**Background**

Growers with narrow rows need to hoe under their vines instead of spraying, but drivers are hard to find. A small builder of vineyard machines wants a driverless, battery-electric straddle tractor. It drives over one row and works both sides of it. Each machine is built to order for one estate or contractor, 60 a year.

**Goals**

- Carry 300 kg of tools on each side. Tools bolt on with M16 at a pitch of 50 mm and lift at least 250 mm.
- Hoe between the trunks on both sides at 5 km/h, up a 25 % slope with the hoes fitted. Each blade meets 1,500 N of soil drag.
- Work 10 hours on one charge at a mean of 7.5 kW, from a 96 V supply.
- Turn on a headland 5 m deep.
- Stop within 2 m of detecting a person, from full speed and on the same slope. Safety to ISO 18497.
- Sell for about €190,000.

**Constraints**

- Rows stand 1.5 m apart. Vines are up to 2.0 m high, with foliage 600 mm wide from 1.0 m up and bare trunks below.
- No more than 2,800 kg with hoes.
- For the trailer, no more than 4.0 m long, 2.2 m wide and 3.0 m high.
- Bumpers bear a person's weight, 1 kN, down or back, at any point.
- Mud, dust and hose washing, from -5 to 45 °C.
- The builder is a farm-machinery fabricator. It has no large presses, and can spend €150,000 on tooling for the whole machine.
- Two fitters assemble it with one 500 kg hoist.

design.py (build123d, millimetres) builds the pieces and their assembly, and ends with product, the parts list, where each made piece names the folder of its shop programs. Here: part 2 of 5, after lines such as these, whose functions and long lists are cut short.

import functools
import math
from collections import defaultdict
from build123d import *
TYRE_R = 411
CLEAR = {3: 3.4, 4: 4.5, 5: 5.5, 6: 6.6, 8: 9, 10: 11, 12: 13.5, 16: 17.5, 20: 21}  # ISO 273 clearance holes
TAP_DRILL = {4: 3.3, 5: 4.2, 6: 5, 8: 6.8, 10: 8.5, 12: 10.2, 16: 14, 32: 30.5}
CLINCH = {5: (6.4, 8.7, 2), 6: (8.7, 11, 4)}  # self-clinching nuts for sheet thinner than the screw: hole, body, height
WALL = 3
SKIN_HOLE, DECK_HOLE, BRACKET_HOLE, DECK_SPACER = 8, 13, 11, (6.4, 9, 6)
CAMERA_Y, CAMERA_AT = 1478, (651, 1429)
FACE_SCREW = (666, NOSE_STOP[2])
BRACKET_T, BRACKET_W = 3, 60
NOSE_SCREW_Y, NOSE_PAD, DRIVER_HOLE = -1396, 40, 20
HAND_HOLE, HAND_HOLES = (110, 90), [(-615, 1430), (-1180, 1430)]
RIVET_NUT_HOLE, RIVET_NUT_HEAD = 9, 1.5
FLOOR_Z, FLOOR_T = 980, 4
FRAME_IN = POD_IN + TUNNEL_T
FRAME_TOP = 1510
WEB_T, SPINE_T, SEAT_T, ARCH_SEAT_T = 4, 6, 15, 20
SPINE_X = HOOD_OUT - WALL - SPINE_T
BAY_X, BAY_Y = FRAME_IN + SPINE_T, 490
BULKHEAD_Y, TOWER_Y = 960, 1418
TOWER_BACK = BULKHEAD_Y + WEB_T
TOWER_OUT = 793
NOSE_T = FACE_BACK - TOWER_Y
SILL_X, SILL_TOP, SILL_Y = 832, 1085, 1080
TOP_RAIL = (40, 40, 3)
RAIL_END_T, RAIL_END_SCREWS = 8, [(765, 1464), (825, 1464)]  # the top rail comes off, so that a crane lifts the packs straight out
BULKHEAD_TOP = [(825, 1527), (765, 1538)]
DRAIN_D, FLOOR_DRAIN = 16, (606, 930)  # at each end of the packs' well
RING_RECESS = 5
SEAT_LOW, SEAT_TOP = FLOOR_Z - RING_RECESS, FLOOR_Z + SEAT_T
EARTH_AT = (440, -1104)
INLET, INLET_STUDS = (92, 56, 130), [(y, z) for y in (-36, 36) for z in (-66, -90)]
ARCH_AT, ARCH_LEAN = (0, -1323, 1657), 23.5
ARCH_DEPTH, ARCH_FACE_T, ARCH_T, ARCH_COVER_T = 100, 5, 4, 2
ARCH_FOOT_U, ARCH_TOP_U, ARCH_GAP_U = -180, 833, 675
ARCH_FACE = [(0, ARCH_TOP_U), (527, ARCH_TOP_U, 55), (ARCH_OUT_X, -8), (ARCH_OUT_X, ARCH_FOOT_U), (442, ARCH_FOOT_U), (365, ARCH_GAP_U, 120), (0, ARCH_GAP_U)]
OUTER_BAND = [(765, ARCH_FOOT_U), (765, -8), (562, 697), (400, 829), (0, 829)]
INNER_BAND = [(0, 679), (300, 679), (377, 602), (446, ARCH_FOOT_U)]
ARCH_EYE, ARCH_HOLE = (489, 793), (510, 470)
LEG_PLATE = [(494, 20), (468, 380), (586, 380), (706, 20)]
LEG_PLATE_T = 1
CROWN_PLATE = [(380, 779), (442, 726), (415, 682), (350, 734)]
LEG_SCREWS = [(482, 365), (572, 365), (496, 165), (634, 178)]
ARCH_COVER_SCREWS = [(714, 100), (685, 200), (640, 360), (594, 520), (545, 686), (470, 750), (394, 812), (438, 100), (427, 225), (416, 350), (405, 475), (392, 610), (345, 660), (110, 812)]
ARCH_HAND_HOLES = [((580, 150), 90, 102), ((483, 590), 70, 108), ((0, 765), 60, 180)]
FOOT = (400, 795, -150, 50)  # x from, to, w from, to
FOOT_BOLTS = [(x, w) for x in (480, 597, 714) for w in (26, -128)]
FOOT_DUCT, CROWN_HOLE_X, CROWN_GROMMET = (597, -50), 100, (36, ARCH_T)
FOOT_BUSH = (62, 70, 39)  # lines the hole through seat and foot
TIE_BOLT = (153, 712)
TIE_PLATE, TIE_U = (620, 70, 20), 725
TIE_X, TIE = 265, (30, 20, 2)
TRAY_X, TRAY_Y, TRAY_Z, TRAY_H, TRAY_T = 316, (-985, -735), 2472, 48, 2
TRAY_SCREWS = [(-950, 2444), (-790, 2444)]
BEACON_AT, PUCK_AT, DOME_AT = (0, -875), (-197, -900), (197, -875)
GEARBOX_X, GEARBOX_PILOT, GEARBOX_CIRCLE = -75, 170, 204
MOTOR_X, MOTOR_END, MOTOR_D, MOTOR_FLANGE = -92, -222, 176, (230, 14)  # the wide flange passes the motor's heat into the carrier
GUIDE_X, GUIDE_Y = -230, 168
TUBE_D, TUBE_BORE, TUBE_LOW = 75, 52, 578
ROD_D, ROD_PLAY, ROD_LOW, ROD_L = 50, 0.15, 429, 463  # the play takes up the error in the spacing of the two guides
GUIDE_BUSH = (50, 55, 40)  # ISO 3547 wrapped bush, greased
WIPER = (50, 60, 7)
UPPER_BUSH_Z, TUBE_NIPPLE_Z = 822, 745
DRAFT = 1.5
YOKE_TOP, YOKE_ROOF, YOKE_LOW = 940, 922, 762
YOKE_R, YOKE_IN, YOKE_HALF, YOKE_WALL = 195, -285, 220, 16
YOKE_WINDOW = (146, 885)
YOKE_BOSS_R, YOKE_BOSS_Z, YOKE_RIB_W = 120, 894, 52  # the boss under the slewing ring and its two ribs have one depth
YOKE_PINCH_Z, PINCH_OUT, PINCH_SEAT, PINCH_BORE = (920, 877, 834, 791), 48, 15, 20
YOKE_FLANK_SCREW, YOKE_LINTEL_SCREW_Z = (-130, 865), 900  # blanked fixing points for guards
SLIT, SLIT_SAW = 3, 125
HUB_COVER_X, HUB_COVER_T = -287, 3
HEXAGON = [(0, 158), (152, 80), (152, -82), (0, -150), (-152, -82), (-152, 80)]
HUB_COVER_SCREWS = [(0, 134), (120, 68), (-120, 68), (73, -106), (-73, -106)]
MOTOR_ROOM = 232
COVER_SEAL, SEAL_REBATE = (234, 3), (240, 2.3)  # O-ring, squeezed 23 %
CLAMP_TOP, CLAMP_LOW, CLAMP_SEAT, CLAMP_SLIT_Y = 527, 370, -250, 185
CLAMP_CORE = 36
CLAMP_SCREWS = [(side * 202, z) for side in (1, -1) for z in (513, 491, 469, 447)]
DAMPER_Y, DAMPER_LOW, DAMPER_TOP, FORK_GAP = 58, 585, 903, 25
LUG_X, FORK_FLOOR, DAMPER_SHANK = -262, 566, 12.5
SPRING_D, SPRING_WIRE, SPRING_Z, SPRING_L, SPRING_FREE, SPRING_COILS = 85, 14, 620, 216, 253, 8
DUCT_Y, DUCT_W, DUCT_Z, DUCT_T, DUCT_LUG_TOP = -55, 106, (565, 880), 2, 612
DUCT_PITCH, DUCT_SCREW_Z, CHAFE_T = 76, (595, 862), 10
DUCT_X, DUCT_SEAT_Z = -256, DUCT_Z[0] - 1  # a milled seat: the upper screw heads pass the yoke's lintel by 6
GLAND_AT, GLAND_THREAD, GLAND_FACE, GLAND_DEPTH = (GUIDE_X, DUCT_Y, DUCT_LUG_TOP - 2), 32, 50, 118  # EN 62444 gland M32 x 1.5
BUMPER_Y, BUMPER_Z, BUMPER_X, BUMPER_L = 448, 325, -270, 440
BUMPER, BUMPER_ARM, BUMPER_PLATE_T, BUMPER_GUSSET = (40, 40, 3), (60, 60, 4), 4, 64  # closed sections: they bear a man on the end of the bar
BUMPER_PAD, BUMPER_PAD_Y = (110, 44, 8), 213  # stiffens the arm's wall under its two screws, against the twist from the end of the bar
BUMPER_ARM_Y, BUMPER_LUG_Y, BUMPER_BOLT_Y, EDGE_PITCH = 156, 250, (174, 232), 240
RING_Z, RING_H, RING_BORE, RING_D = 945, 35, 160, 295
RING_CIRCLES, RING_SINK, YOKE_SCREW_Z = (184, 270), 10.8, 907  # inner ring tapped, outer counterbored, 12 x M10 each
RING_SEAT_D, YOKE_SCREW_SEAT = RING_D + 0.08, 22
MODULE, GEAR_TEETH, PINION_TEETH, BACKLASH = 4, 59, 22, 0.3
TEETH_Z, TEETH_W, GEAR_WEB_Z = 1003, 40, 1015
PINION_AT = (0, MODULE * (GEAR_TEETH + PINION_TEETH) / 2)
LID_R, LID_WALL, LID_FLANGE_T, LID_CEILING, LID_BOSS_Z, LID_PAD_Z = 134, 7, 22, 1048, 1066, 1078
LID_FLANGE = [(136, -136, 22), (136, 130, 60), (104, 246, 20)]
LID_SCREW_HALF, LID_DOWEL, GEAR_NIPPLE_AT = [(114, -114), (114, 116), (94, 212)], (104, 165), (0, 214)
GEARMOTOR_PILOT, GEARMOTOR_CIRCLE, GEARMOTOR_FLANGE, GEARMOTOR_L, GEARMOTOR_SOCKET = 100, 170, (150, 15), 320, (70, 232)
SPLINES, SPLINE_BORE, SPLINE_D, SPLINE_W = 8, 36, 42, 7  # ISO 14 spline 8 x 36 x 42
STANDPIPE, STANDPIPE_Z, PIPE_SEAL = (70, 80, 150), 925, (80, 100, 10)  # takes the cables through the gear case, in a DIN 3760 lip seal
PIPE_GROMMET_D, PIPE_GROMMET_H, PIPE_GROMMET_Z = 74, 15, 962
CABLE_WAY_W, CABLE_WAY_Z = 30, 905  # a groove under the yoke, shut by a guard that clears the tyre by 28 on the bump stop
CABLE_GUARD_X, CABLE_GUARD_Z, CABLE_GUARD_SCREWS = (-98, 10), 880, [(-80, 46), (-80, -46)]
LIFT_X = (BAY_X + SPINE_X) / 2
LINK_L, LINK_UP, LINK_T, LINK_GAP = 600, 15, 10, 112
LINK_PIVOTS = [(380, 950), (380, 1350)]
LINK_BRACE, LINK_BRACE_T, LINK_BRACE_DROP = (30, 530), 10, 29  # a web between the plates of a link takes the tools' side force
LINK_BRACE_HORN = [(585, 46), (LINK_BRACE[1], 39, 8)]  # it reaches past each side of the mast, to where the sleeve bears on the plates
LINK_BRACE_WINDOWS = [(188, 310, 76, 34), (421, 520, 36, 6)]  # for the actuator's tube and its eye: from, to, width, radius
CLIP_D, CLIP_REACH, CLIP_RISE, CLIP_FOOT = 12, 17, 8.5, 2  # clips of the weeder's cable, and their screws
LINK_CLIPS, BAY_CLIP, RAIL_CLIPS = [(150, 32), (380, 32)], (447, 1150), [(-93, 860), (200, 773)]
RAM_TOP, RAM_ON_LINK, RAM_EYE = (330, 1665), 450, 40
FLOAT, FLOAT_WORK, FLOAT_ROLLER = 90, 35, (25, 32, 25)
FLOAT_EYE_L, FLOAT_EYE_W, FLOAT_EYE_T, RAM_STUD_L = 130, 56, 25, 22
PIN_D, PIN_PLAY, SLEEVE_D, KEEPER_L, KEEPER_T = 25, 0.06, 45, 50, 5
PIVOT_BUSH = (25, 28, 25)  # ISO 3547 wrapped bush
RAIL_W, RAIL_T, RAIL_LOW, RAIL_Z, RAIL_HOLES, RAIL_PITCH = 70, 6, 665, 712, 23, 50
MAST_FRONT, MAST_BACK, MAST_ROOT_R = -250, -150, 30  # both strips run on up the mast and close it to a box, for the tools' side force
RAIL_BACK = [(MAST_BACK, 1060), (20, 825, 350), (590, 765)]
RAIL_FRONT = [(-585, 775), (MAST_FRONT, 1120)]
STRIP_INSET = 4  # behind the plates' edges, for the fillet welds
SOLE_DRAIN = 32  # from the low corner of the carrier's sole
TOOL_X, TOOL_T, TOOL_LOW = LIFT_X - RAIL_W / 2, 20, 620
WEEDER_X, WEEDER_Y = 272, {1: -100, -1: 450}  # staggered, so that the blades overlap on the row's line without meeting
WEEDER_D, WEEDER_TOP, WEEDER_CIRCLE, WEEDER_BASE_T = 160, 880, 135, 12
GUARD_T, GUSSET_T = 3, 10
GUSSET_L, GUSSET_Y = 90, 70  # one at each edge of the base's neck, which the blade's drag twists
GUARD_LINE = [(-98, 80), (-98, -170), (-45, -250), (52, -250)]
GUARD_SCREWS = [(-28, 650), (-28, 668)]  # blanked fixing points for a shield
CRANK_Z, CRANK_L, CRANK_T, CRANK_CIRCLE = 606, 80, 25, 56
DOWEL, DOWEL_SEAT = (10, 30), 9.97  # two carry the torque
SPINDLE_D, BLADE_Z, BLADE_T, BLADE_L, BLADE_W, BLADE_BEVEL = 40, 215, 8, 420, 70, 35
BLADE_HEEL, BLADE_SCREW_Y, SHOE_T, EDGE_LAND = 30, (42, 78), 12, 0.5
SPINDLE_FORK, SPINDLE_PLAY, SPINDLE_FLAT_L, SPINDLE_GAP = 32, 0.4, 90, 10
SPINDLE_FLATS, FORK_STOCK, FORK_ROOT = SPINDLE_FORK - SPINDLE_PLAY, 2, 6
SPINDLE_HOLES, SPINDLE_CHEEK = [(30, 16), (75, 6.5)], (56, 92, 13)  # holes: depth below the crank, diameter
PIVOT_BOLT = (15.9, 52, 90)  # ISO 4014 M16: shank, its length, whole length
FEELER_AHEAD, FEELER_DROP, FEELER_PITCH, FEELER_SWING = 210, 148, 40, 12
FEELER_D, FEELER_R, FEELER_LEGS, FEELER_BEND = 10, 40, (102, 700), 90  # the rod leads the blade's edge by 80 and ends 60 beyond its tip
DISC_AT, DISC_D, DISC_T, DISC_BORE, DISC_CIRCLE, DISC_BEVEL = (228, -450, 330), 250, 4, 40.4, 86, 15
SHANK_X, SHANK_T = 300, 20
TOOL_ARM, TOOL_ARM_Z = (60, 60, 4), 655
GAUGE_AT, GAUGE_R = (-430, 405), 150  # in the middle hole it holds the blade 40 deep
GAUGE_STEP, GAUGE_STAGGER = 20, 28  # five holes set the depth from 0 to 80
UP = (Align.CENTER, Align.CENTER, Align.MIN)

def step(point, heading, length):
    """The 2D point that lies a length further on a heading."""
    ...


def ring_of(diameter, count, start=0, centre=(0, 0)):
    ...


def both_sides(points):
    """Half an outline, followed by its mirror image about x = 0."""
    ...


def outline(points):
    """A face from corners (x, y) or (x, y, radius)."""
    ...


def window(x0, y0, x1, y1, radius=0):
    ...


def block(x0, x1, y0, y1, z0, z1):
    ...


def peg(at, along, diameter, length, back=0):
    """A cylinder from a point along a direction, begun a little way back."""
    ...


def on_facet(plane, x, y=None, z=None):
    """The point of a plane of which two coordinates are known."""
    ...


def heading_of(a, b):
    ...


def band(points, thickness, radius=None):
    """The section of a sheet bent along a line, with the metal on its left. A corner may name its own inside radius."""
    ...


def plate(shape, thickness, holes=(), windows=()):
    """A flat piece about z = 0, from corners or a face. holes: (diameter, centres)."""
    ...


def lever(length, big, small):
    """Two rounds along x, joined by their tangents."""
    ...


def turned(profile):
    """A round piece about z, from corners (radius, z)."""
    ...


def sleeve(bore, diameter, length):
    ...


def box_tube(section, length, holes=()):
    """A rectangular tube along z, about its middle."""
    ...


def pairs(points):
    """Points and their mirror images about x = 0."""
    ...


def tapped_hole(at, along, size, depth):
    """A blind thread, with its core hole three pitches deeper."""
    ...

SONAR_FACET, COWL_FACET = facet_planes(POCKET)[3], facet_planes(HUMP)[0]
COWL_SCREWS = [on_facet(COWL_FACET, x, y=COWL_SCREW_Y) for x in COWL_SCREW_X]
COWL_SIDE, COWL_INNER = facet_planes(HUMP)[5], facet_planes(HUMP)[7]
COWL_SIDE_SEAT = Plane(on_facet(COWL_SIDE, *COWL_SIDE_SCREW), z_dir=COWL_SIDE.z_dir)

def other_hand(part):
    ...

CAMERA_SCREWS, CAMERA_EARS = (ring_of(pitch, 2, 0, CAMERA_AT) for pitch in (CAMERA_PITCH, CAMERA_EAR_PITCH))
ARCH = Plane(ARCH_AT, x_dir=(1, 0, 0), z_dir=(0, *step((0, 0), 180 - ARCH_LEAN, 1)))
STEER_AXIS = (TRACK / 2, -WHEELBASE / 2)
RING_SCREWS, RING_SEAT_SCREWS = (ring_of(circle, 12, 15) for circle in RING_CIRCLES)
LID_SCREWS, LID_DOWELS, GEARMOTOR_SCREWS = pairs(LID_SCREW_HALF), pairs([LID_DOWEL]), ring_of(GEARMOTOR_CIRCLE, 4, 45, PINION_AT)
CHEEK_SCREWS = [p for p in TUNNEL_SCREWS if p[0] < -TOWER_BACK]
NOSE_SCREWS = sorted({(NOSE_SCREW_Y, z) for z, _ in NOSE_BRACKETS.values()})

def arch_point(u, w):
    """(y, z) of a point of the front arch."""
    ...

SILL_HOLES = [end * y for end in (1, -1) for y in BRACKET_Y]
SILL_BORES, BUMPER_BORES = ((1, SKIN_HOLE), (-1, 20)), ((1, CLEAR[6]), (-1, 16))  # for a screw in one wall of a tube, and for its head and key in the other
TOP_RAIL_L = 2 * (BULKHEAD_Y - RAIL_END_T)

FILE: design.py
def make_top_rail():
    return box_tube(TOP_RAIL, TOP_RAIL_L, [peg((0, TOP_RAIL[1] / 2, z), (0, -1, 0), RIVET_NUT_HOLE, TOP_RAIL[2]) for z in SILL_HOLES])


def make_rail_end():
    return plate([(745, 1450, 6), (845, 1450, 6), *BULKHEAD_TOP], RAIL_END_T, [(8, RAIL_END_SCREWS)])


def from_axis(points):
    return [(x - STEER_AXIS[0], y - STEER_AXIS[1]) for x, y in points]


SEAT_OUTLINE = from_axis([(FRAME_IN, -TOWER_BACK), (FRAME_IN, -TOWER_Y), (805, -TOWER_Y), (SILL_X, -1200), (SILL_X, -TOWER_BACK)])
SEAT_BORE = MODULE * (GEAR_TEETH + 2) + 4  # the gear comes up through it on its ring


def seat_blank():
    holes = [(SEAT_BORE, [(0, 0)]), (CLEAR[10], LID_SCREWS), (6, [GEAR_NIPPLE_AT, *from_axis([EARTH_AT])])]
    return plate(SEAT_OUTLINE, SEAT_TOP - SEAT_LOW, holes)


def make_steering_seat():
    """About the steering axis, with the ring's recess in its underside."""
    under = (SEAT_LOW - SEAT_TOP) / 2
    with BuildPart() as seat:
        add(seat_blank())
        add(peg((0, 0, under), (0, 0, 1), RING_SEAT_D, RING_RECESS), mode=Mode.SUBTRACT)
        for diameter, points in ((10, RING_SEAT_SCREWS), (DOWEL_SEAT, LID_DOWELS)):
            add([peg((*at, under), (0, 0, 1), diameter, SEAT_TOP - SEAT_LOW) for at in points], mode=Mode.SUBTRACT)
    return seat.part


def make_steering_seat_b():
    return other_hand(make_steering_seat())


def cheek(holes):
    """A side of a tower, notched behind the hand hole."""
    heel = arch_point(ARCH_FOOT_U - SEAT_T - ARCH_SEAT_T, FOOT[2])
    toe = (-TOWER_Y, heel[1] + (TOWER_Y + heel[0]) * math.tan(math.radians(ARCH_LEAN)))
    low, (y, z), (a, b) = SEAT_TOP, HAND_HOLES[1], (size / 2 + 6 for size in HAND_HOLE)
    notch = [(y + a, FRAME_TOP, 10), (y + a, z - b, 12), (y - a, z - b, 12), (y - a, heel[1])]
    return plate([(-TOWER_Y, low), (-TOWER_BACK, low), (-TOWER_BACK, FRAME_TOP), *notch, heel, toe], WEB_T, holes, [window(-1330, 1130, -1050, 1300, 50)])


def make_inner_cheek():
    y, z = HAND_HOLES[1]
    return cheek([(CLINCH[6][0], CHEEK_SCREWS), (DRIVER_HOLE, NOSE_SCREWS), (6, [(y + a, z + b) for a, b in INLET_STUDS])])


def make_outer_cheek():
    return cheek([(SKIN_HOLE, NOSE_SCREWS)])


def make_arch_seat():
    corners = [(FRAME_IN, FOOT[2]), (TOWER_OUT, FOOT[2]), (TOWER_OUT, FOOT[3]), (FOOT[0], FOOT[3]), (FRAME_IN, 12)]
    return plate(corners, ARCH_SEAT_T, [(16, FOOT_BOLTS), (FOOT_BUSH[1], [FOOT_DUCT])])


def make_nose_plate():
    holes = [(CLINCH[5][0], CAMERA_EARS), (6, [FACE_SCREW]), (24, [CAMERA_AT])]
    drain = window(430, SEAT_TOP - 2, 490, SEAT_TOP + 10, 4)
    return plate(window(FRAME_IN + 2, FLOOR_Z, TOWER_OUT, 1462), NOSE_T, holes, [window(430, 1110, 740, 1370, 40), drain])


# ================================================================ Arches
BAND_W = ARCH_DEPTH - ARCH_FACE_T - ARCH_T


def make_arch_face():
    return plate(both_sides(ARCH_FACE[1:-1]), ARCH_FACE_T, [(30, pairs([ARCH_EYE])), (18, pairs([ARCH_HOLE])), (CLEAR[16], pairs([TIE_BOLT])), (5, pairs(LEG_SCREWS))])


def make_arch_outer_band():
    with BuildPart() as strip:
        extrude(band(OUTER_BAND, ARCH_T, 8), BAND_W / 2, both=True)
        add(peg((CROWN_HOLE_X, OUTER_BAND[-1][1], 0), (0, -1, 0), *CROWN_GROMMET), mode=Mode.SUBTRACT)  # leads to the crown tray
    return strip.part


def make_arch_inner_band():
    return plate(band(INNER_BAND, ARCH_T, 8), BAND_W)


def make_arch_back():
    holes = [(CLINCH[6][0], pairs(ARCH_COVER_SCREWS)), (CLEAR[16], pairs([TIE_BOLT])), *[(diameter, both_sides([at])) for at, diameter, _ in ARCH_HAND_HOLES]]
    return plate(both_sides(INNER_BAND[1:] + OUTER_BAND[:-1]), ARCH_T, holes)


def arch_clips():
    """From the left foot over the crown to the right one: where, and the cables' heading."""
    half = [(at, way) for at, _, way in ARCH_HAND_HOLES]
    return half + [((-x, u), -way) for (x, u), way in half[-2::-1]]


def make_arch_cover():
    corners = [*INNER_BAND[1:-1], (425, 60), (745, 60), *OUTER_BAND[2:-1]]
    return plate(both_sides(corners), ARCH_COVER_T, [(CLEAR[6], pairs(ARCH_COVER_SCREWS)), (CLEAR[16], pairs([TIE_BOLT]))])


def make_arch_foot():
    return plate(window(FOOT[0], FOOT[2], FOOT[1], FOOT[3], 10), SEAT_T, [(CLEAR[16], FOOT_BOLTS), (FOOT_BUSH[1] + 4, [FOOT_DUCT])])


ARCH_SPACER = (18, 28, BAND_W)


def make_arch_spacer():
    return sleeve(*ARCH_SPACER)


def make_leg_plate():
    return plate([(*p, 5) for p in LEG_PLATE], LEG_PLATE_T, [(CLEAR[5], LEG_SCREWS)])


def make_crown_plate():
    return plate(both_sides([(*p, 5) for p in CROWN_PLATE]), LEG_PLATE_T)


def make_cowl_tab():
    screw = tuple(COWL_SCREWS[0] - COWL_FACET.z_dir * (WALL + BRACKET_T))[1:]
    down = heading_of((0, 0), tuple(COWL_FACET.z_dir)[1:]) + 90
    line = [step(screw, down, 12), step(screw, down, -20), arch_point(ARCH_FOOT_U, FOOT[3]), arch_point(ARCH_FOOT_U, 14)]
    with BuildPart() as tab:
        extrude(band(line, BRACKET_T, 4), 12, both=True)
        add(peg(screw, step((0, 0), down - 90, 1), CLINCH[6][0], 4, back=1), mode=Mode.SUBTRACT)
    return tab.part


def side_tab_frame():
    """On the arch's foot, below the screw in the side of the cowl: x outward, y up the arch."""
    up, at = ARCH.y_dir, COWL_SIDE_SEAT.origin
    along = COWL_SIDE.z_dir.cross(up)
    return Plane(at - up * (ARCH.to_local_coords(at).Y - ARCH_FOOT_U), x_dir=up.cross(along), z_dir=along)


def make_cowl_side_tab():
    screw, outside = (tuple(side_tab_frame().to_local_coords(COWL_SIDE_SEAT.offset(-depth).origin))[:2] for depth in (WALL, 0))
    up = heading_of(screw, outside) + 90
    with BuildPart() as tab:
        extrude(band([(-54, 0), (-10, 0), step(screw, up, -20), step(screw, up, 12)], BRACKET_T, 4), 12, both=True)
        add(peg(screw, step((0, 0), up + 90, 1), CLINCH[6][0], 4, back=1), mode=Mode.SUBTRACT)
    return tab.part


def make_tie_plate():
    length, height, thickness = TIE_PLATE
    return plate(window(-length / 2, TIE_U - height / 2, length / 2, TIE_U + height / 2, 10), thickness, [(16, pairs([TIE_BOLT]))])


TIE_FACE = ARCH.offset(-ARCH_DEPTH - ARCH_COVER_T - TIE_PLATE[2])


def tie_frame(level):
    """Where the upper (1) or lower (-1) tube of the crossed brace lies, and its length."""
    height = TIE_FACE.from_local_coords((0, TIE_U, 0)).Z + level * TIE[1] / 2
    end = on_facet(TIE_FACE, level * TIE_X, z=height) - Vector(0, 0, height)
    return Plane((0, 0, height), x_dir=Vector(0, 0, 1).cross(end), z_dir=end), 2 * end.length


def tie_cuts(level):
    """The two end planes of a brace tube, in its own coordinates."""
    frame, length = tie_frame(level)
    n = TIE_FACE.z_dir
    return [Plane((0, 0, end * length / 2), z_dir=frame.to_local_coords(frame.origin + Vector(0, end * n.Y, n.Z))) for end in (-1, 1)]


def tie_tube(level):
    with BuildPart() as tube:
        add(box_tube(TIE, tie_frame(level)[1] + 60))
        for cut in tie_cuts(level):
            split(bisect_by=cut, keep=Keep.BOTTOM)
    return tube.part


def make_upper_tie():
    return tie_tube(1)


def make_lower_tie():
    return tie_tube(-1)


def make_tray_bracket():
    crown = OUTER_BAND[-1][1]
    corners = [arch_point(crown, -14), arch_point(crown, -94), (-765, 2428, 5), (-765, 2464, 5), (-975, 2464, 5)]
    return plate(corners, ARCH_T, [(CLINCH[6][0], TRAY_SCREWS)])


def make_crown_tray():
    low, relief = TRAY_Z - TRAY_H, 2.5 * TRAY_T
    front, back = TRAY_Y
    with BuildPart() as tray:
        with BuildSketch(Plane.YZ):
            add(band([(back, low), (back, TRAY_Z), (front, TRAY_Z), (front, low)], TRAY_T, TRAY_T))
        extrude(amount=TRAY_X - relief, both=True)
        with BuildSketch(Plane.XZ.offset(-back + relief)):
            add(band([(TRAY_X, low), (TRAY_X, TRAY_Z), (-TRAY_X, TRAY_Z), (-TRAY_X, low)], TRAY_T, TRAY_T))
        extrude(amount=back - front - 2 * relief)
        add([peg((*at, TRAY_Z), (0, 0, -1), CLEAR[16], TRAY_T) for at in (BEACON_AT, PUCK_AT, DOME_AT)], mode=Mode.SUBTRACT)
        add([peg((-TRAY_X, *at), (1, 0, 0), CLEAR[6], 2 * TRAY_X) for at in TRAY_SCREWS], mode=Mode.SUBTRACT)
    return tray.part


# ================================================================ Wheel corners
AXLE = Plane((0, 0, TYRE_R), x_dir=(0, 1, 0), z_dir=(1, 0, 0))
GUIDES = [(GUIDE_X, side * GUIDE_Y) for side in (1, -1)]
GEARBOX_SCREWS = ring_of(GEARBOX_CIRCLE, 8, 22.5)
DUCT_SCREW_Y = [DUCT_Y + side * DUCT_PITCH / 2 for side in (1, -1)]
PILOT_H, RING_PILOT, YOKE_BORE, YOKE_CORE_R = 5, RING_BORE - 0.06, STANDPIPE[1] + 0.1, 36
YOKE_PIN_SEAT = YOKE_IN + 3


def yoke_flank(inset):
    """The straight side of the yoke, from its knee to where it touches the round."""
    radius, knee = YOKE_R - inset, (GUIDE_X + 30, YOKE_HALF - inset)
    return knee, step((0, 0), heading_of((0, 0), knee) - math.degrees(math.acos(radius / math.hypot(*knee))), radius)


def yoke_screw_seats():
    """On the drafted walls: one on each flank, and two on the lintel."""
    (x0, y0), (x1, y1) = yoke_flank(0)
    x, z = YOKE_FLANK_SCREW
    spots = [((x, side * (y0 + (y1 - y0) * (x - x0) / (x1 - x0)), z), Vector(x1, side * y1).normalized()) for side in (1, -1)]
    spots += [((YOKE_IN, y, YOKE_LINTEL_SCREW_Z), Vector(-1, 0)) for y in DUCT_SCREW_Y]
    lean = math.tan(math.radians(DRAFT))
    return [Plane(Vector(at) - out * lean * (YOKE_TOP - at[2]), z_dir=out - Vector(0, 0, lean)) for at, out in spots]


def yoke_plan(inset):
    radius, half, inboard = YOKE_R - inset, YOKE_HALF - inset, YOKE_IN + inset
    knee, touch = yoke_flank(inset)
    with BuildSketch() as plan:
        add(outline([touch, knee, (inboard, half, 10), (inboard, -half, 10), (knee[0], -half), (touch[0], -touch[1])]))
        Circle(radius)
    return plan.sketch


def pinch_frame(side, z=0):
    """A pinch bolt of the yoke: x out along the slit, z along the bolt toward its head."""
    out = Vector(-1, side, 0).normalized()
    return Plane(Vector(GUIDE_X, side * GUIDE_Y, z) + out * PINCH_OUT, x_dir=out, z_dir=(-1, -side, 0))


def yoke_boss():
    """The boss under the slewing ring runs without a step into a rib to each clamp, and both blend into the roof."""
    with BuildPart() as boss:
        with BuildSketch(Plane.XY.offset(YOKE_ROOF)) as plan:
            Circle(YOKE_BOSS_R)
            for x, y in GUIDES:
                SlotCenterPoint((x / 2, y / 2), (x, y), YOKE_RIB_W)
            fillet([v for v in plan.vertices() if v.X < 0 and abs(math.hypot(v.X, v.Y) - YOKE_BOSS_R) < 0.1], 60)
        extrude(amount=YOKE_BOSS_Z - YOKE_ROOF, taper=10)
        add(block(-300, 300, -300, 300, YOKE_ROOF, YOKE_TOP))
        fillet(boss.faces().filter_by(Plane.XY).sort_by(Axis.Z)[1].inner_wires()[0].edges(), 16)
    return boss.part


def cable_way():
    """Leads the motor's cable from the steering axis between two screws of the ring."""
    with BuildPart() as groove:
        with BuildSketch(Plane.XY.offset(YOKE_BOSS_Z)):
            add(outline(window(-160, -CABLE_WAY_W / 2, 0, CABLE_WAY_W / 2)))
        extrude(amount=STANDPIPE_Z - YOKE_BOSS_Z, taper=3)
        with BuildSketch(Plane.XZ):
            add(outline([(-150, YOKE_LOW), (-150, CABLE_WAY_Z), (-54, CABLE_WAY_Z, 45), (-28, YOKE_ROOF), (-28, YOKE_LOW)]))
        extrude(amount=CABLE_WAY_W, both=True, mode=Mode.INTERSECT)
    return groove.part


@functools.cache
def yoke_casting():
    """The yoke below its parting, before it is machined."""
    half, lintel = YOKE_WINDOW
    with BuildPart() as hollow:
        with BuildSketch(Plane.XZ):
            add(outline([(200, 898), (-183, 830, 35), (-187, 750), (200, 750)]))
        extrude(amount=250, both=True)
        with BuildSketch(Plane.XY.offset(750)):
            add(yoke_plan(YOKE_WALL - 2))
        extrude(amount=YOKE_ROOF - 750, taper=DRAFT)
        add(yoke_boss(), mode=Mode.SUBTRACT)
        with BuildSketch(Plane.YZ.offset(YOKE_IN - 5)):
            add(outline(both_sides([(half + 8, lintel, 30), (half + 14, 750)])))
        extrude(amount=30)
        for side in (1, -1):  # clamp bosses
            with BuildSketch(Plane.XY.offset(YOKE_TOP)):
                add(outline([(GUIDE_X + 51, side * 240), (GUIDE_X + 51, side * (GUIDE_Y - 51), 50), (GUIDE_X - 25, side * (GUIDE_Y - 51), 30), (YOKE_IN, side * half),
                             (YOKE_IN - 12, side * 240)]))
            extrude(amount=YOKE_LOW - YOKE_TOP - 5, taper=DRAFT, mode=Mode.SUBTRACT)
    with BuildPart() as yoke:
        with BuildSketch(Plane.XY.offset(YOKE_TOP)):
            add(yoke_plan(0))
        extrude(amount=YOKE_LOW - YOKE_TOP, taper=DRAFT)
        add(hollow.part, mode=Mode.SUBTRACT)
        with BuildSketch(Plane.XY.offset(YOKE_ROOF)):  # damper lug, and the corners beside the clamps
            add(outline(window(YOKE_IN + 8, DAMPER_Y - 22, GUIDE_X + 36, DAMPER_Y + 22, 6)))
            with Locations(*[(YOKE_IN + 32, side * (half - 12)) for side in (1, -1)]):
                Rectangle(48, 44)
        extrude(amount=lintel - YOKE_ROOF, taper=3)
        bell_mouth = [(0, YOKE_BOSS_Z), (YOKE_CORE_R + 16, YOKE_BOSS_Z), (YOKE_CORE_R + 1, YOKE_BOSS_Z + 18, 20), (YOKE_CORE_R, YOKE_TOP), (0, YOKE_TOP)]
        add([turned(bell_mouth), cable_way()], mode=Mode.SUBTRACT)
    return yoke.part


def make_yoke():
    with BuildPart() as yoke:
        add(yoke_casting())
        pilot, top = RING_PILOT / 2, RING_Z + PILOT_H
        add(turned([(YOKE_CORE_R, YOKE_TOP), (107, YOKE_TOP), (107, RING_Z), (pilot, RING_Z), (pilot, top), (YOKE_CORE_R, top)]))
        add(peg((0, 0, STANDPIPE_Z), (0, 0, 1), YOKE_BORE, top - STANDPIPE_Z), mode=Mode.SUBTRACT)
        for way, diameter in ((1, CLEAR[10]), (-1, YOKE_SCREW_SEAT)):
            add([peg((*at, YOKE_SCREW_Z), (0, 0, way), diameter, 40) for at in RING_SCREWS], mode=Mode.SUBTRACT)
        add([peg((*at, YOKE_LOW), (0, 0, 1), TUBE_D, 200) for at in GUIDES], mode=Mode.SUBTRACT)
        with BuildSketch(Plane.XY.offset(YOKE_ROOF - 1)):
            with Locations((GUIDE_X, DAMPER_Y)):
                RectangleRounded(FORK_GAP, 70, 10)
        extrude(amount=-50, mode=Mode.SUBTRACT)
        add([peg(at.origin, -at.z_dir, 6, YOKE_WALL + 4, back=1) for at in yoke_screw_seats()], mode=Mode.SUBTRACT)
        add([tapped_hole((*at, YOKE_BOSS_Z), (0, 0, 1), 6, 14) for at in CABLE_GUARD_SCREWS], mode=Mode.SUBTRACT)
        seat = (YOKE_PIN_SEAT, DAMPER_Y, DAMPER_TOP)
        add([peg(seat, (-1, 0, 0), 24, 10), peg(seat, (1, 0, 0), DAMPER_SHANK, 50), peg(seat, (1, 0, 0), 12, 95)], mode=Mode.SUBTRACT)
        for side in (1, -1):
            with BuildSketch(pinch_frame(side, (YOKE_TOP + YOKE_LOW) / 2)):
                Rectangle(60, 200)
            extrude(amount=SLIT / 2, both=True, mode=Mode.SUBTRACT)
            for bolt in (pinch_frame(side, z) for z in YOKE_PINCH_Z):
                seats = [peg(bolt.origin + bolt.z_dir * end * PINCH_SEAT, bolt.z_dir * end, PINCH_BORE, 30) for end in (1, -1)]
                add([peg(bolt.origin, bolt.z_dir, CLEAR[8], 20, back=20), *seats], mode=Mode.SUBTRACT)
    return yoke.part


def hexagon():
    return outline([(*p, 45) for p in HEXAGON])


@functools.cache
def carrier_casting(stock=0):
    """The hub carrier about its parting through the guide rods, with stock on the faces that are milled."""
    parting = Plane.YZ.offset(GUIDE_X)
    lugs = [(window(DAMPER_Y - 21, 500, DAMPER_Y + 21, DAMPER_LOW + 18, 14), LUG_X, -198),
            (window(DUCT_Y - 48, 480, DUCT_Y + 48, DUCT_LUG_TOP, 6), LUG_X, -198),
            (window(-BUMPER_LUG_Y, BUMPER_Z - 21, BUMPER_LUG_Y, BUMPER_Z + 21, 6), BUMPER_X - 3, -222),
            *[(window(side * GUIDE_Y, ROD_LOW + 4, side * 215, CLAMP_TOP - 1, 6), CLAMP_SEAT - 2, -208) for side in (1, -1)]]
    with BuildPart() as carrier:
        for face, inboard, outboard in [(AXLE.offset(GUIDE_X) * hexagon(), HUB_COVER_X - stock, -180), *[(parting * outline(c), a, b) for c, a, b in lugs]]:
            extrude(face, GUIDE_X - inboard, dir=(-1, 0, 0), taper=DRAFT)
            extrude(face, outboard - GUIDE_X, dir=(1, 0, 0), taper=DRAFT)
        with Locations(AXLE.offset(-180)):
            Cone(132, 128, GEARBOX_X + stock + 180, align=UP)
        for x, y in GUIDES:
            with Locations(Location((x, y, 0), math.copysign(90, -y))):
                add(turned([(0, CLAMP_LOW - 2), (37, CLAMP_LOW, 8), (39, ROD_LOW - 2), (39, CLAMP_TOP + stock), (0, CLAMP_TOP + 1.6 * stock)]))
    return carrier.part

def make_hub_carrier():
    out, down = (1, 0, 0), (0, 0, -1)
    with BuildPart() as carrier:
        add(carrier_casting())
        add([peg((MOTOR_X, 0, TYRE_R), (-1, 0, 0), MOTOR_ROOM, 200), peg((MOTOR_X, 0, TYRE_R), out, GEARBOX_PILOT, 20)], mode=Mode.SUBTRACT)
        add([peg((MOTOR_X, y, TYRE_R + z), out, CLEAR[12], 20) for y, z in GEARBOX_SCREWS], mode=Mode.SUBTRACT)
        add([tapped_hole((HUB_COVER_X, y, TYRE_R + z), out, 8, 20) for y, z in HUB_COVER_SCREWS], mode=Mode.SUBTRACT)
        add([tapped_hole((BUMPER_X, side * y, BUMPER_Z), out, 10, 25) for side in (1, -1) for y in BUMPER_BOLT_Y], mode=Mode.SUBTRACT)
        add([block(-290, BUMPER_X, *sorted((side * (BUMPER_ARM_Y - 2), side * 260)), BUMPER_Z - 25, BUMPER_Z + 25) for side in (1, -1)], mode=Mode.SUBTRACT)
        add(block(-290, DUCT_X, DUCT_Y - DUCT_W / 2, DUCT_Y + DUCT_W / 2, DUCT_SEAT_Z, DUCT_LUG_TOP + 5), mode=Mode.SUBTRACT)
        add([tapped_hole((DUCT_X, y, DUCT_SCREW_Z[0]), out, 5, 14) for y in DUCT_SCREW_Y], mode=Mode.SUBTRACT)
        add(peg((HUB_COVER_X, 0, TYRE_R), out, *SEAL_REBATE), mode=Mode.SUBTRACT)
        for low, diameter in ((ROD_LOW, ROD_D), (CLAMP_LOW - 15, CLAMP_CORE)):
            add([peg((*at, low), (0, 0, 1), diameter, 110) for at in GUIDES], mode=Mode.SUBTRACT)
        add([peg(GLAND_AT, (0, 0, 1), GLAND_FACE, 5), peg(GLAND_AT, down, GLAND_THREAD, 14), peg(GLAND_AT, down, TAP_DRILL[GLAND_THREAD], GLAND_DEPTH)], mode=Mode.SUBTRACT)  # motor cable
        with BuildSketch(Plane.XY.offset(FORK_FLOOR)):
            with Locations((GUIDE_X, DAMPER_Y)):
                RectangleRounded(FORK_GAP, 70, 10)
        extrude(amount=50, mode=Mode.SUBTRACT)
        pin = (LUG_X, DAMPER_Y, DAMPER_LOW)
        add([peg(pin, out, DAMPER_SHANK, 30), peg(pin, out, 12, 70)], mode=Mode.SUBTRACT)
        for y, z in CLAMP_SCREWS:
            seat = (CLAMP_SEAT, y, z)
            add([peg(seat, (-1, 0, 0), 16, 25), peg(seat, out, CLEAR[8], GUIDE_X - CLAMP_SEAT), peg(seat, out, 8, 60)], mode=Mode.SUBTRACT)
        for side in (1, -1):
            y0, y1 = sorted((side * CLAMP_SLIT_Y, side * 230))
            run_out = peg((GUIDE_X - SLIT / 2, side * (CLAMP_SLIT_Y + SLIT_SAW / 2), ROD_LOW), out, SLIT_SAW, SLIT)
            add([block(GUIDE_X - SLIT / 2, GUIDE_X + SLIT / 2, y0, y1, ROD_LOW, 540), block(-280, -180, y0, y1, ROD_LOW, ROD_LOW + SLIT), run_out], mode=Mode.SUBTRACT)
    return carrier.part


def make_hub_cover():
    with BuildSketch() as shape:
        add(hexagon())
        offset(amount=-2)
    return plate(shape.sketch, HUB_COVER_T, [(CLEAR[8], HUB_COVER_SCREWS)])


TUBE_L = YOKE_TOP - 3 - TUBE_LOW


def make_guide_tube():
    r, seat, lower = TUBE_D / 2, GUIDE_BUSH[1] / 2, WIPER[2] + GUIDE_BUSH[2]
    upper = UPPER_BUSH_Z - TUBE_LOW
    with BuildPart() as tube:
        add(turned([(r - 1, 0), (r, 1), (r, TUBE_L - 1), (r - 1, TUBE_L), (seat + 1, TUBE_L), (seat, TUBE_L - 1), (seat, upper), (TUBE_BORE / 2, upper),
                    (TUBE_BORE / 2, lower), (seat, lower), (seat, WIPER[2]), (WIPER[1] / 2, WIPER[2]), (WIPER[1] / 2, 0.5), (WIPER[1] / 2 + 0.5, 0)]))
        add(peg((0, 0, TUBE_NIPPLE_Z - TUBE_LOW), (1, 0, 0), 6, r), mode=Mode.SUBTRACT)  # grease goes in between the bushes
    return tube.part


def chamfered_bar(diameter, length):
    r = diameter / 2
    return turned([(0, 0), (r - 1.5, 0), (r, 1.5), (r, length - 1.5), (r - 1.5, length), (0, length)])


def make_guide_rod():
    return chamfered_bar(ROD_D - ROD_PLAY, ROD_L)


def make_suspension_spring():
    return sleeve(SPRING_D - 2 * SPRING_WIRE, SPRING_D, SPRING_L)  # 137 N/mm: 5.1 kN as drawn, 9.2 kN on the stop; its closed ends are also ground flat


def make_cable_duct():
    web, half = DUCT_X - DUCT_T, DUCT_W / 2
    with BuildPart() as duct:
        with BuildSketch(Plane.XY.offset(DUCT_Z[0])):
            add(band([(-212, DUCT_Y + half), (web, DUCT_Y + half), (web, DUCT_Y - half), (-212, DUCT_Y - half)], DUCT_T, DUCT_T))
        extrude(amount=DUCT_Z[1] - DUCT_Z[0])
        add([peg((web, y, z), (1, 0, 0), CLEAR[5], DUCT_T) for y in DUCT_SCREW_Y for z in DUCT_SCREW_Z], mode=Mode.SUBTRACT)
    return duct.part


def make_chafe_pad():
    return plate(window(-48, -14, 48, 14, 5), CHAFE_T, [(5, ring_of(DUCT_PITCH, 2))])


def make_cable_guard():
    """A hat with sloping sides that shed mud, and a lip that the cables bend over."""
    (mouth, back), low, flange = CABLE_GUARD_X, CABLE_GUARD_Z, YOKE_BOSS_Z - DUCT_T
    knee = (mouth - 8, low)
    with BuildPart() as guard:
        with BuildSketch(Plane.YZ.offset(mouth)):
            add(band(both_sides([(-58, flange), (-37, flange), (-25, low)]), DUCT_T, DUCT_T))
        extrude(amount=back - mouth)
        with BuildSketch(Plane.XZ):
            add(band([step(knee, 205, 12), knee, (mouth, low)], DUCT_T, DUCT_T))
        extrude(amount=21, both=True)
        add([peg((*at, flange), (0, 0, 1), CLEAR[6], DUCT_T) for at in CABLE_GUARD_SCREWS], mode=Mode.SUBTRACT)
    return guard.part


BUMPER_ARM_L = BUMPER_Y - BUMPER[0] / 2 - BUMPER_PLATE_T - BUMPER_ARM_Y
BUMPER_ARM_HOLES = [(-BUMPER_ARM[0] / 2, 0, y - BUMPER_ARM_Y - BUMPER_ARM_L / 2) for y in BUMPER_BOLT_Y]


def make_bumper_arm():
    """Slides over a lug of the hub carrier."""
    return box_tube(BUMPER_ARM, BUMPER_ARM_L, [peg(at, (1, 0, 0), CLEAR[10], BUMPER_ARM[2]) for at in BUMPER_ARM_HOLES])


def make_bumper_cap():
    width, height, wall = BUMPER_ARM
    return plate(RectangleRounded(width - wall, height - wall, 1.5 * wall), BUMPER_PLATE_T)


def make_bumper_pad():
    length, width, thickness = BUMPER_PAD
    return plate(window(-length / 2, -width / 2, length / 2, width / 2, 4), thickness, [(CLEAR[10], [(y - BUMPER_PAD_Y, 0) for y in BUMPER_BOLT_Y])])


def make_bumper_gusset():
    return plate([(8, 0), (BUMPER_GUSSET, 0), (BUMPER_GUSSET, 6), (6, BUMPER_GUSSET), (0, BUMPER_GUSSET), (0, 8)], BUMPER_PLATE_T)


def make_bumper_bar():
    return box_tube(BUMPER, BUMPER_L, [peg((0, 0, end * EDGE_PITCH / 2), (side, 0, 0), d, 25) for end in (1, -1) for side, d in BUMPER_BORES])


def gear_section(teeth):
    """Involute teeth of 20 degrees, one of them on +x."""
    pitch = MODULE * teeth / 2
    base, root, tip = pitch * math.cos(math.radians(20)), pitch - 1.25 * MODULE, pitch + MODULE
    involute = lambda r: math.tan(math.acos(base / r)) - math.acos(base / r)
    half = lambda r: math.degrees((math.pi * MODULE / 2 - BACKLASH) / (2 * pitch) + involute(pitch) - involute(max(r, base)))
    start, foot = max(root, base), half(root) + 1.7 * (root < base)
    radii = [start + (tip - start) * (k / 5) ** 1.5 for k in range(6)]
    edges = []
    for middle in (360 * k / teeth for k in range(teeth)):
        rising, falling = ([step((0, 0), middle + side * half(r), r) for r in radii] for side in (-1, 1))
        feet = [step((0, 0), angle, root) for angle in (middle - foot, middle + foot, middle + 180 / teeth, middle + 360 / teeth - foot)]
        edges += [Edge.make_spline([Vector(p) for p in flank]) for flank in (rising, falling)]
        edges += [Edge.make_three_point_arc(rising[-1], step((0, 0), middle, tip), falling[-1]), Edge.make_three_point_arc(*feet[1:])]
        if root < base:  # the hob's fillet
            edges += [Edge.make_three_point_arc(low, step((0, 0), middle + side * (half(base) + 0.15), (root + base) / 2), flank[0])
                      for low, side, flank in zip(feet, (-1, 1), (rising, falling))]
    return Face(Wire(edges))


def gear(profile, teeth, low):
    with BuildPart() as wheel:
        add(turned(profile))
        with BuildSketch(Plane.XY.offset(low)):
            Circle(MODULE * (teeth / 2 + 2))
            add(gear_section(teeth), mode=Mode.SUBTRACT)
        extrude(amount=TEETH_W, mode=Mode.SUBTRACT)
    return wheel.part


GEAR_LOW, GEAR_TIP, PINION_TIP = TEETH_Z - FLOOR_Z, MODULE * (GEAR_TEETH / 2 + 1), MODULE * (PINION_TEETH / 2 + 1)
GEAR_BLANK = [(65, -PILOT_H), (RING_PILOT / 2 - 1, -PILOT_H), (RING_PILOT / 2, 1 - PILOT_H), (RING_PILOT / 2, 0), (105, 0), (105, GEAR_LOW), (GEAR_TIP, GEAR_LOW), (GEAR_TIP, GEAR_LOW + TEETH_W),
              (102, GEAR_LOW + TEETH_W), (102, GEAR_WEB_Z - FLOOR_Z), (67, GEAR_WEB_Z - FLOOR_Z), (65, GEAR_WEB_Z - FLOOR_Z - 2)]
PINION_BLANK = [(SPLINE_BORE / 2, 1), (SPLINE_BORE / 2 + 1, 0), (PINION_TIP, 0), (PINION_TIP, TEETH_W), (SPLINE_BORE / 2 + 1, TEETH_W), (SPLINE_BORE / 2, TEETH_W - 1)]


def make_steering_gear():
    with BuildPart() as wheel:
        add(gear(GEAR_BLANK, GEAR_TEETH, GEAR_LOW))
        add([peg((*at, 0), (0, 0, 1), CLEAR[10], 40) for at in RING_SCREWS], mode=Mode.SUBTRACT)
    return wheel.part


def spline_corners(play=0):
    """The teeth of the spline, on a polygon that lies inside its bore."""
    half, root, tip = SPLINE_W / 2 - play, SPLINE_BORE / 2 - 1, SPLINE_D / 2
    return [step(step((0, 0), turn, r), turn + 90, across) for turn in range(0, 360, 360 // SPLINES) for r, across in ((root, -half), (tip, -half), (tip, half), (root, half))]


def make_steering_pinion():
    with BuildPart() as wheel:
        add(gear(PINION_BLANK, PINION_TEETH, 0))
        extrude(outline(spline_corners()), TEETH_W, mode=Mode.SUBTRACT)
    return wheel.part


def lid_hollow(foot):
    with BuildPart() as hollow:
        with BuildSketch(Plane.XY.offset(foot)) as plan:
            Circle(LID_R - LID_WALL)
            with Locations(PINION_AT):
                Circle(PINION_TIP + 15)
            fillet([v for v in plan.vertices() if 1 < v.Y < PINION_AT[1] - 1], 20)
        extrude(amount=LID_CEILING - foot, taper=DRAFT)
        fillet(hollow.edges().group_by(Axis.Z)[-1], 3)
    return hollow.part


def lid_casting(stock=0):
    """A bell over both gears on a wide foot, with stock on the faces that are milled."""
    foot, half = SEAT_TOP - stock, GEARMOTOR_FLANGE[0] / 2 + 2
    with BuildPart() as lid:
        for shape, top in ((outline(both_sides(LID_FLANGE)), SEAT_TOP + LID_FLANGE_T), (Face(Wire.make_circle(LID_R)), LID_CEILING + LID_WALL),
                           (Face(Wire.make_circle(PIPE_SEAL[1] / 2 + 12)), LID_BOSS_Z + stock), (Pos(PINION_AT) * outline(window(-half, -half, half, half, 14)), LID_PAD_Z + stock)):
            extrude(Pos(0, 0, foot) * shape, top - foot, taper=DRAFT)
        add(lid_hollow(foot), mode=Mode.SUBTRACT)
        for at, bore in (((0, 0), LID_BORE), (PINION_AT, GEARMOTOR_PILOT)):
            with Locations((*at, LID_CEILING - 1)):
                Cone(bore / 2 - 4, bore / 2 - 2, 40, align=UP, mode=Mode.SUBTRACT)
    return lid.part


LID_BORE, LID_SEAL_DEPTH, LID_DOWEL_HOLE, LID_TAP = PIPE_SEAL[1] - 10, PIPE_SEAL[2] + 0.5, DOWEL[0] + 0.03, 28


def make_gear_lid():
    """Carries the gearmotor, and shuts the gears and their grease in: it stands on flange sealant, and seals round the standpipe."""
    up, down = (0, 0, 1), (0, 0, -1)
    with BuildPart() as lid:
        add(lid_casting())
        add([peg((*at, LID_CEILING), up, bore, 40) for at, bore in (((0, 0), LID_BORE), (PINION_AT, GEARMOTOR_PILOT))], mode=Mode.SUBTRACT)
        add(peg((0, 0, LID_BOSS_Z), down, PIPE_SEAL[1], LID_SEAL_DEPTH), mode=Mode.SUBTRACT)
        add([tapped_hole((*at, LID_PAD_Z), down, 12, LID_TAP) for at in GEARMOTOR_SCREWS], mode=Mode.SUBTRACT)
        for diameter, points in ((10, LID_SCREWS), (LID_DOWEL_HOLE, LID_DOWELS)):
            add([peg((*at, SEAT_TOP), up, diameter, LID_FLANGE_T) for at in points], mode=Mode.SUBTRACT)
    return lid.part


def make_standpipe():
    bore, diameter, length = STANDPIPE
    r, seat, shoulder = diameter / 2, PIPE_GROMMET_D / 2, PIPE_GROMMET_Z - STANDPIPE_Z
    return turned([(bore / 2, 0), (r - 1, 0), (r, 1), (r, length - 1), (r - 1, length), (seat + 1, length), (seat, length - 1), (seat, shoulder), (bore / 2, shoulder)])


# ================================================================ Tool lifts
LINK_WAY, LINK_FACE = 180 - LINK_UP, LIFT_X - LINK_GAP / 2 - LINK_T
MAST_PINS = [step(pivot, LINK_WAY, LINK_L) for pivot in LINK_PIVOTS]
RAM_FOOT = step(LINK_PIVOTS[0], LINK_WAY, RAM_ON_LINK)
RAM_L, RAM_WAY = math.dist(RAM_TOP, RAM_FOOT), heading_of(RAM_TOP, RAM_FOOT)
RAM_FRAME = Plane((LIFT_X, *RAM_TOP), x_dir=(0, *step((0, 0), RAM_WAY + 90, 1)), z_dir=(0, *step((0, 0), RAM_WAY, 1)))
RAM_STROKE = round(math.dist(RAM_TOP, step(LINK_PIVOTS[0], 180 + LINK_UP, RAM_ON_LINK)) - RAM_L)
BAY_W = SPINE_X - BAY_X
LINK_SLEEVE_L, MAST_SLEEVE_L = BAY_W - 1, LINK_GAP - 1
LONG_PIN_L = BAY_W + 2 * SPINE_T + KEEPER_T + 2.5
SHORT_PIN_L = LINK_GAP + 2 * LINK_T + KEEPER_T + 5
LONG_SPACER = (26, 34, (BAY_W - RAM_EYE - 1) / 2)
SHORT_SPACER = (26, 40, (LINK_GAP - FLOAT_EYE_T - 1) / 2)
STRIP_W = RAIL_W - 2 * RAIL_T
RAIL_BOLTS = [((k - RAIL_HOLES // 2) * RAIL_PITCH, RAIL_Z) for k in range(RAIL_HOLES)]


def make_link_plate():
    pins = [(RAM_ON_LINK, 0), (LINK_L, 0)]
    cut_outs = [[(70, -24, 6), (200, -22, 6), (170, 22, 6), (70, 24, 6)], [(235, -22, 6), (360, -20, 6), (360, 20, 6), (205, 22, 6)]]
    return plate(lever(LINK_L, 48, 36), LINK_T, [(SLEEVE_D + 0.3, [(0, 0)]), (PIN_D, pins), (6, [(x - KEEPER_L, 0) for x, _ in pins] + LINK_CLIPS)], cut_outs)


def make_link_brace():
    half = [(LINK_BRACE[0], LINK_GAP / 2), (LINK_BRACE_HORN[0][0], LINK_GAP / 2), *LINK_BRACE_HORN]
    return plate(half + [(x, -y, *r) for x, y, *r in reversed(half)], LINK_BRACE_T, windows=[window(a, -w / 2, b, w / 2, r) for a, b, w, r in LINK_BRACE_WINDOWS])


def float_eye_blank():
    """The pin hangs at the origin, and the rod lies along -x."""
    half, roller = FLOAT_EYE_W / 2, FLOAT_ROLLER[1]
    with BuildSketch() as shape:
        add(outline([(-FLOAT_EYE_L, -half, 8), (0, -half), (0, half), (-FLOAT_EYE_L, half, 8)]))
        Circle(half)
        with Locations((-FLOAT / 2, 0)):
            SlotOverall(FLOAT + roller, roller + 0.4, mode=Mode.SUBTRACT)
    return plate(shape.sketch, FLOAT_EYE_T)


def make_float_eye():
    return unit([float_eye_blank()], [peg((-FLOAT_EYE_L, 0, 0), (1, 0, 0), 16, FLOAT_EYE_L - FLOAT)])


def pivot_sleeve(length):
    r, seat, depth = SLEEVE_D / 2, PIVOT_BUSH[1] / 2, PIVOT_BUSH[2]
    half = [(13, depth), (seat, depth), (seat, 0.5), (seat + 0.5, 0), (r - 1, 0), (r, 1)]
    return turned(half + [(x, length - z) for x, z in reversed(half)])


def make_link_sleeve():
    return pivot_sleeve(LINK_SLEEVE_L)


def make_mast_sleeve():
    return pivot_sleeve(MAST_SLEEVE_L)


def make_long_pin():
    return chamfered_bar(PIN_D - PIN_PLAY, LONG_PIN_L)


def make_short_pin():
    return chamfered_bar(PIN_D - PIN_PLAY, SHORT_PIN_L)


def make_pin_keeper():
    return plate(lever(KEEPER_L, 23, 13), KEEPER_T, [(PIN_D + 0.2, [(0, 0)]), (CLEAR[6], [(KEEPER_L, 0)])])


def make_long_spacer():
    return sleeve(*LONG_SPACER)


def make_short_spacer():
    return sleeve(*SHORT_SPACER)


def make_carrier_plate():
    top = MAST_PINS[1][1] + 50
    mast = [(*RAIL_BACK[0], MAST_ROOT_R), (MAST_BACK, top, 45), (MAST_FRONT, top, 45), (*RAIL_FRONT[1], MAST_ROOT_R)]
    corners = [(-590, RAIL_LOW, 8), (585, RAIL_LOW, 8), (605, 690, 8), *RAIL_BACK[:0:-1], *mast, RAIL_FRONT[0], (-605, 745, 8)]
    return plate(corners, RAIL_T, [(CLEAR[16], RAIL_BOLTS), (SLEEVE_D + 0.3, MAST_PINS), (6, RAIL_CLIPS)], [[(-480, 775, 30), (-50, 775, 30), (-232, 1025, 35)]])


RAIL_TUBE = (18, 28, STRIP_W)


def make_rail_tube():
    return sleeve(*RAIL_TUBE)


def carrier_strip(edge, inward):
    return plate(band([(y + inward * STRIP_INSET, z - STRIP_INSET, *r) for y, z, *r in edge], WEB_T, 8), STRIP_W)


def make_carrier_back_strip():
    return carrier_strip([*RAIL_BACK[::-1], (MAST_BACK, MAST_PINS[1][1])], -1)


def make_carrier_front_strip():
    return carrier_strip([(MAST_FRONT, MAST_PINS[1][1]), *RAIL_FRONT[::-1]], 1)


def make_carrier_sole():
    low, high = (-586, RAIL_LOW + 4), (596, RAIL_LOW + 14)
    way = heading_of(low, high)
    drain = peg(step(low, way, SOLE_DRAIN), step((0, 0), way + 90, 1), DRAIN_D, WEB_T + 1, back=1)
    return unit([plate(band([(-598, 742), low, high, (586, 752)], WEB_T, 8), STRIP_W)], [drain])


# ================================================================ Tools
TOOL_FACE = TOOL_X - TOOL_T
WEEDER_Z = TOOL_LOW + WEEDER_BASE_T
GUARD_H = WEEDER_TOP - WEEDER_Z - 12
CRANK_LOW = CRANK_Z - CRANK_T
CRANK_SCREWS, CRANK_DOWELS, DRIVE_SCREWS = ring_of(CRANK_CIRCLE, 4, 45), ring_of(CRANK_CIRCLE, 2), ring_of(WEEDER_CIRCLE, 4, 45)
FEELER_AT = (0, -FEELER_AHEAD)
WEEDER_SOCKET_Z = RAIL_CLIPS[1][1] + CLIP_REACH
SPINDLE_L = CRANK_LOW - SPINDLE_GAP - BLADE_Z - BLADE_T - SHOE_T
TOOL_ARM_L = TOOL_FACE - SHANK_X - SHANK_T


def make_tool_plate():
    return plate(window(-85, TOOL_LOW, 85, 750, 8), TOOL_T, [(16, pairs([(RAIL_PITCH, RAIL_Z)]))])


def make_weeder_base():
    back = TOOL_FACE - WEEDER_X
    corners = [(back, 75), (90, 95), (-105, 95, 10), (-105, -172), (-49, -257), (64, -257, 8), (90, -110), (back, -75)]
    return plate(corners, WEEDER_BASE_T, [(100.4, [(0, 0)]), (CLEAR[10], DRIVE_SCREWS), (18, ring_of(FEELER_PITCH, 2, 90, FEELER_AT))])


def make_weeder_gusset():
    return plate([(0, 0), (-GUSSET_L, 0), (-GUSSET_L, 10), (-10, 105), (0, 105)], GUSSET_T)


def make_weeder_guard():
    holes = [peg((x, GUARD_LINE[-1][1], z - WEEDER_Z - GUARD_H / 2), (0, 1, 0), CLINCH[5][0], GUARD_T) for x, z in GUARD_SCREWS]
    return unit([plate(band(GUARD_LINE, GUARD_T, 4), GUARD_H)], holes)


def make_weeder_guard_b():
    return other_hand(make_weeder_guard())


def make_weeder_crank():
    """Carries the spindle behind the axis and the feeler ahead of it."""
    with BuildSketch() as shape:
        add(lever(CRANK_L, 42, 46), rotation=90)
        add(lever(FEELER_AHEAD, 42, 34), rotation=-90)
    return plate(shape.sketch, CRANK_T, [(CLEAR[10], CRANK_SCREWS), (DOWEL_SEAT, CRANK_DOWELS), (20, [(0, 0)]), (CLEAR[8], ring_of(FEELER_PITCH, 2, 90, FEELER_AT))])


def make_weeder_spindle():
    with BuildPart() as spindle:
        Cylinder(SPINDLE_D / 2, SPINDLE_L, align=UP)
        with Locations(*[(side * (SPINDLE_FLATS + SPINDLE_D) / 2, 0, SPINDLE_L - SPINDLE_FLAT_L) for side in (1, -1)]):
            Box(SPINDLE_D, SPINDLE_D, SPINDLE_FLAT_L, align=UP, mode=Mode.SUBTRACT)
        add([peg((0, 0, SPINDLE_L + SPINDLE_GAP - depth), (1, 0, 0), d, SPINDLE_D, back=SPINDLE_D) for depth, d in SPINDLE_HOLES], mode=Mode.SUBTRACT)
    return spindle.part


def spindle_cheek_blank():
    width, height, thickness = SPINDLE_CHEEK
    return Pos(0, 0, FORK_STOCK / 2) * plate(both_sides([(width / 2, 0), (width / 2, -height, 16)]), thickness + FORK_STOCK, [(d, [(0, -depth)]) for depth, d in SPINDLE_HOLES])


def make_spindle_cheek():
    """Its milled face, toward +z, stops just short of the crank."""
    width, height, thickness = SPINDLE_CHEEK
    return unit([spindle_cheek_blank()], [block(-width, width, -height, -FORK_ROOT, thickness / 2, thickness)])


def make_blade_shoe():
    return plate(lever(BLADE_SCREW_Y[1], 27, 16), SHOE_T, [(10, [(y, 0) for y in BLADE_SCREW_Y])])


def make_weeder_blade():
    half, run = BLADE_W / 2, (BLADE_T - EDGE_LAND) / math.tan(math.radians(BLADE_BEVEL))
    with BuildPart() as blade:
        with BuildSketch(Plane.YZ.offset(-BLADE_HEEL)):
            add(outline(both_sides([(half, 0), (half, EDGE_LAND), (half - run, BLADE_T)])))
        extrude(amount=BLADE_L)
        add([peg((x, 0, 0), (0, 0, 1), CLEAR[10], BLADE_T) for x in BLADE_SCREW_Y], mode=Mode.SUBTRACT)
    return blade.part


def make_feeler_rod():
    with BuildPart() as rod:
        with BuildLine() as path:
            first = Line((0, 0), (FEELER_LEGS[0], 0))
            bend = JernArc(first @ 1, first % 1, FEELER_R, FEELER_BEND)
            PolarLine(bend @ 1, FEELER_LEGS[1], FEELER_BEND)
        with BuildSketch(Plane.YZ):
            Circle(FEELER_D / 2)
        sweep(path=path.wire())
    return rod.part


def make_disc_arm():
    return box_tube(TOOL_ARM, TOOL_ARM_L)


def make_disc_shank():
    return plate([(-36, -40, 30), (36, -40, 30), (36, 440, 5), (-36, 440, 5)], SHANK_T, [(CLEAR[20], [(0, 0)])])


def make_disc():
    r, run = DISC_D / 2, (DISC_T - EDGE_LAND) / math.tan(math.radians(DISC_BEVEL))
    with BuildPart() as disc:
        add(turned([(DISC_BORE / 2, 0), (r, 0), (r, EDGE_LAND), (r - run, DISC_T), (DISC_BORE / 2, DISC_T)]))
        add([peg((*at, 0), (0, 0, 1), CLEAR[8], DISC_T) for at in ring_of(DISC_CIRCLE, 4)], mode=Mode.SUBTRACT)
    return disc.part


def make_gauge_leg():
    y, z = GAUGE_AT[0] - DISC_AT[1], GAUGE_AT[1]
    settings = [(y - GAUGE_STAGGER * (k % 2), z + GAUGE_STEP * k) for k in range(-2, 3)]
    front, back, low = y - GAUGE_STAGGER - 30, y + 30, settings[0][1] - 32
    corners = [(-85, 750, 8), (-85, 675, 8), (front, 600), (front, low, 28), (back, low, 28), (back, 600), (85, 675, 8), (85, 750, 8)]
    return plate(corners, TOOL_T, [(CLEAR[16], pairs([(RAIL_PITCH, RAIL_Z)])), (CLEAR[20], settings)])


# ================================================================ Bought units
CAP_HEAD = {4: (7, 3), 5: (8.5, 4), 6: (10, 5), 8: (13, 6), 10: (16, 8), 12: (18, 10)}  # ISO 4762: diameter, key
BUTTON_HEAD = {5: (9.5, 2.75, 3), 6: (10.5, 3.3, 4), 8: (14, 4.4, 5), 16: (28, 8.8, 10)}  # ISO 7380: diameter, height, key
HEX_HEAD = {6: (10, 4, 5.2), 8: (13, 5.3, 6.8), 10: (16, 6.4, 8.4), 16: (24, 10, 14.8), 20: (30, 12.5, 18)}  # ISO 4017 and 4032: flats, head, nut


def socket_screw(head, size, length, top, key):
    with BuildPart() as screw:
        add(turned([(0, -length), (size / 2, -length), (size / 2, 0), *head, (0, top)]))
        with BuildSketch(Plane.XY.offset(top)):
            RegularPolygon(key / 2, 6, major_radius=False)
        extrude(amount=-0.55 * top, mode=Mode.SUBTRACT)
    return screw.part


def make_cap_screw(size, length):
    head, key = CAP_HEAD[size]
    return socket_screw([(head / 2, 0), (head / 2, size)], size, length, size, key)


def make_button_screw(size, length):
    head, top, key = BUTTON_HEAD[size]
    return socket_screw([(head / 2, 0), (head / 2, 0.25 * top), (0.3 * head, top)], size, length, top, key)


def make_hex_bolt(size, length):
    with BuildPart() as bolt:
        with BuildSketch():
            RegularPolygon(HEX_HEAD[size][0] / 2, 6, major_radius=False)
        extrude(amount=HEX_HEAD[size][1])
        add(peg((0, 0, 0), (0, 0, -1), size, length))
    return bolt.part


def make_pivot_bolt():
    shank, plain, length = PIVOT_BOLT
    return unit([make_hex_bolt(16, length)], [Pos(0, 0, -plain) * sleeve(shank, 17, plain)])


def hex_ring(bore, flats, height):
    with BuildPart() as nut:
        with BuildSketch():
            RegularPolygon(flats / 2, 6, major_radius=False)
            Circle(bore / 2, mode=Mode.SUBTRACT)
        extrude(amount=height)
    return nut.part


def make_nut(size):
    return hex_ring(size, HEX_HEAD[size][0], HEX_HEAD[size][2])
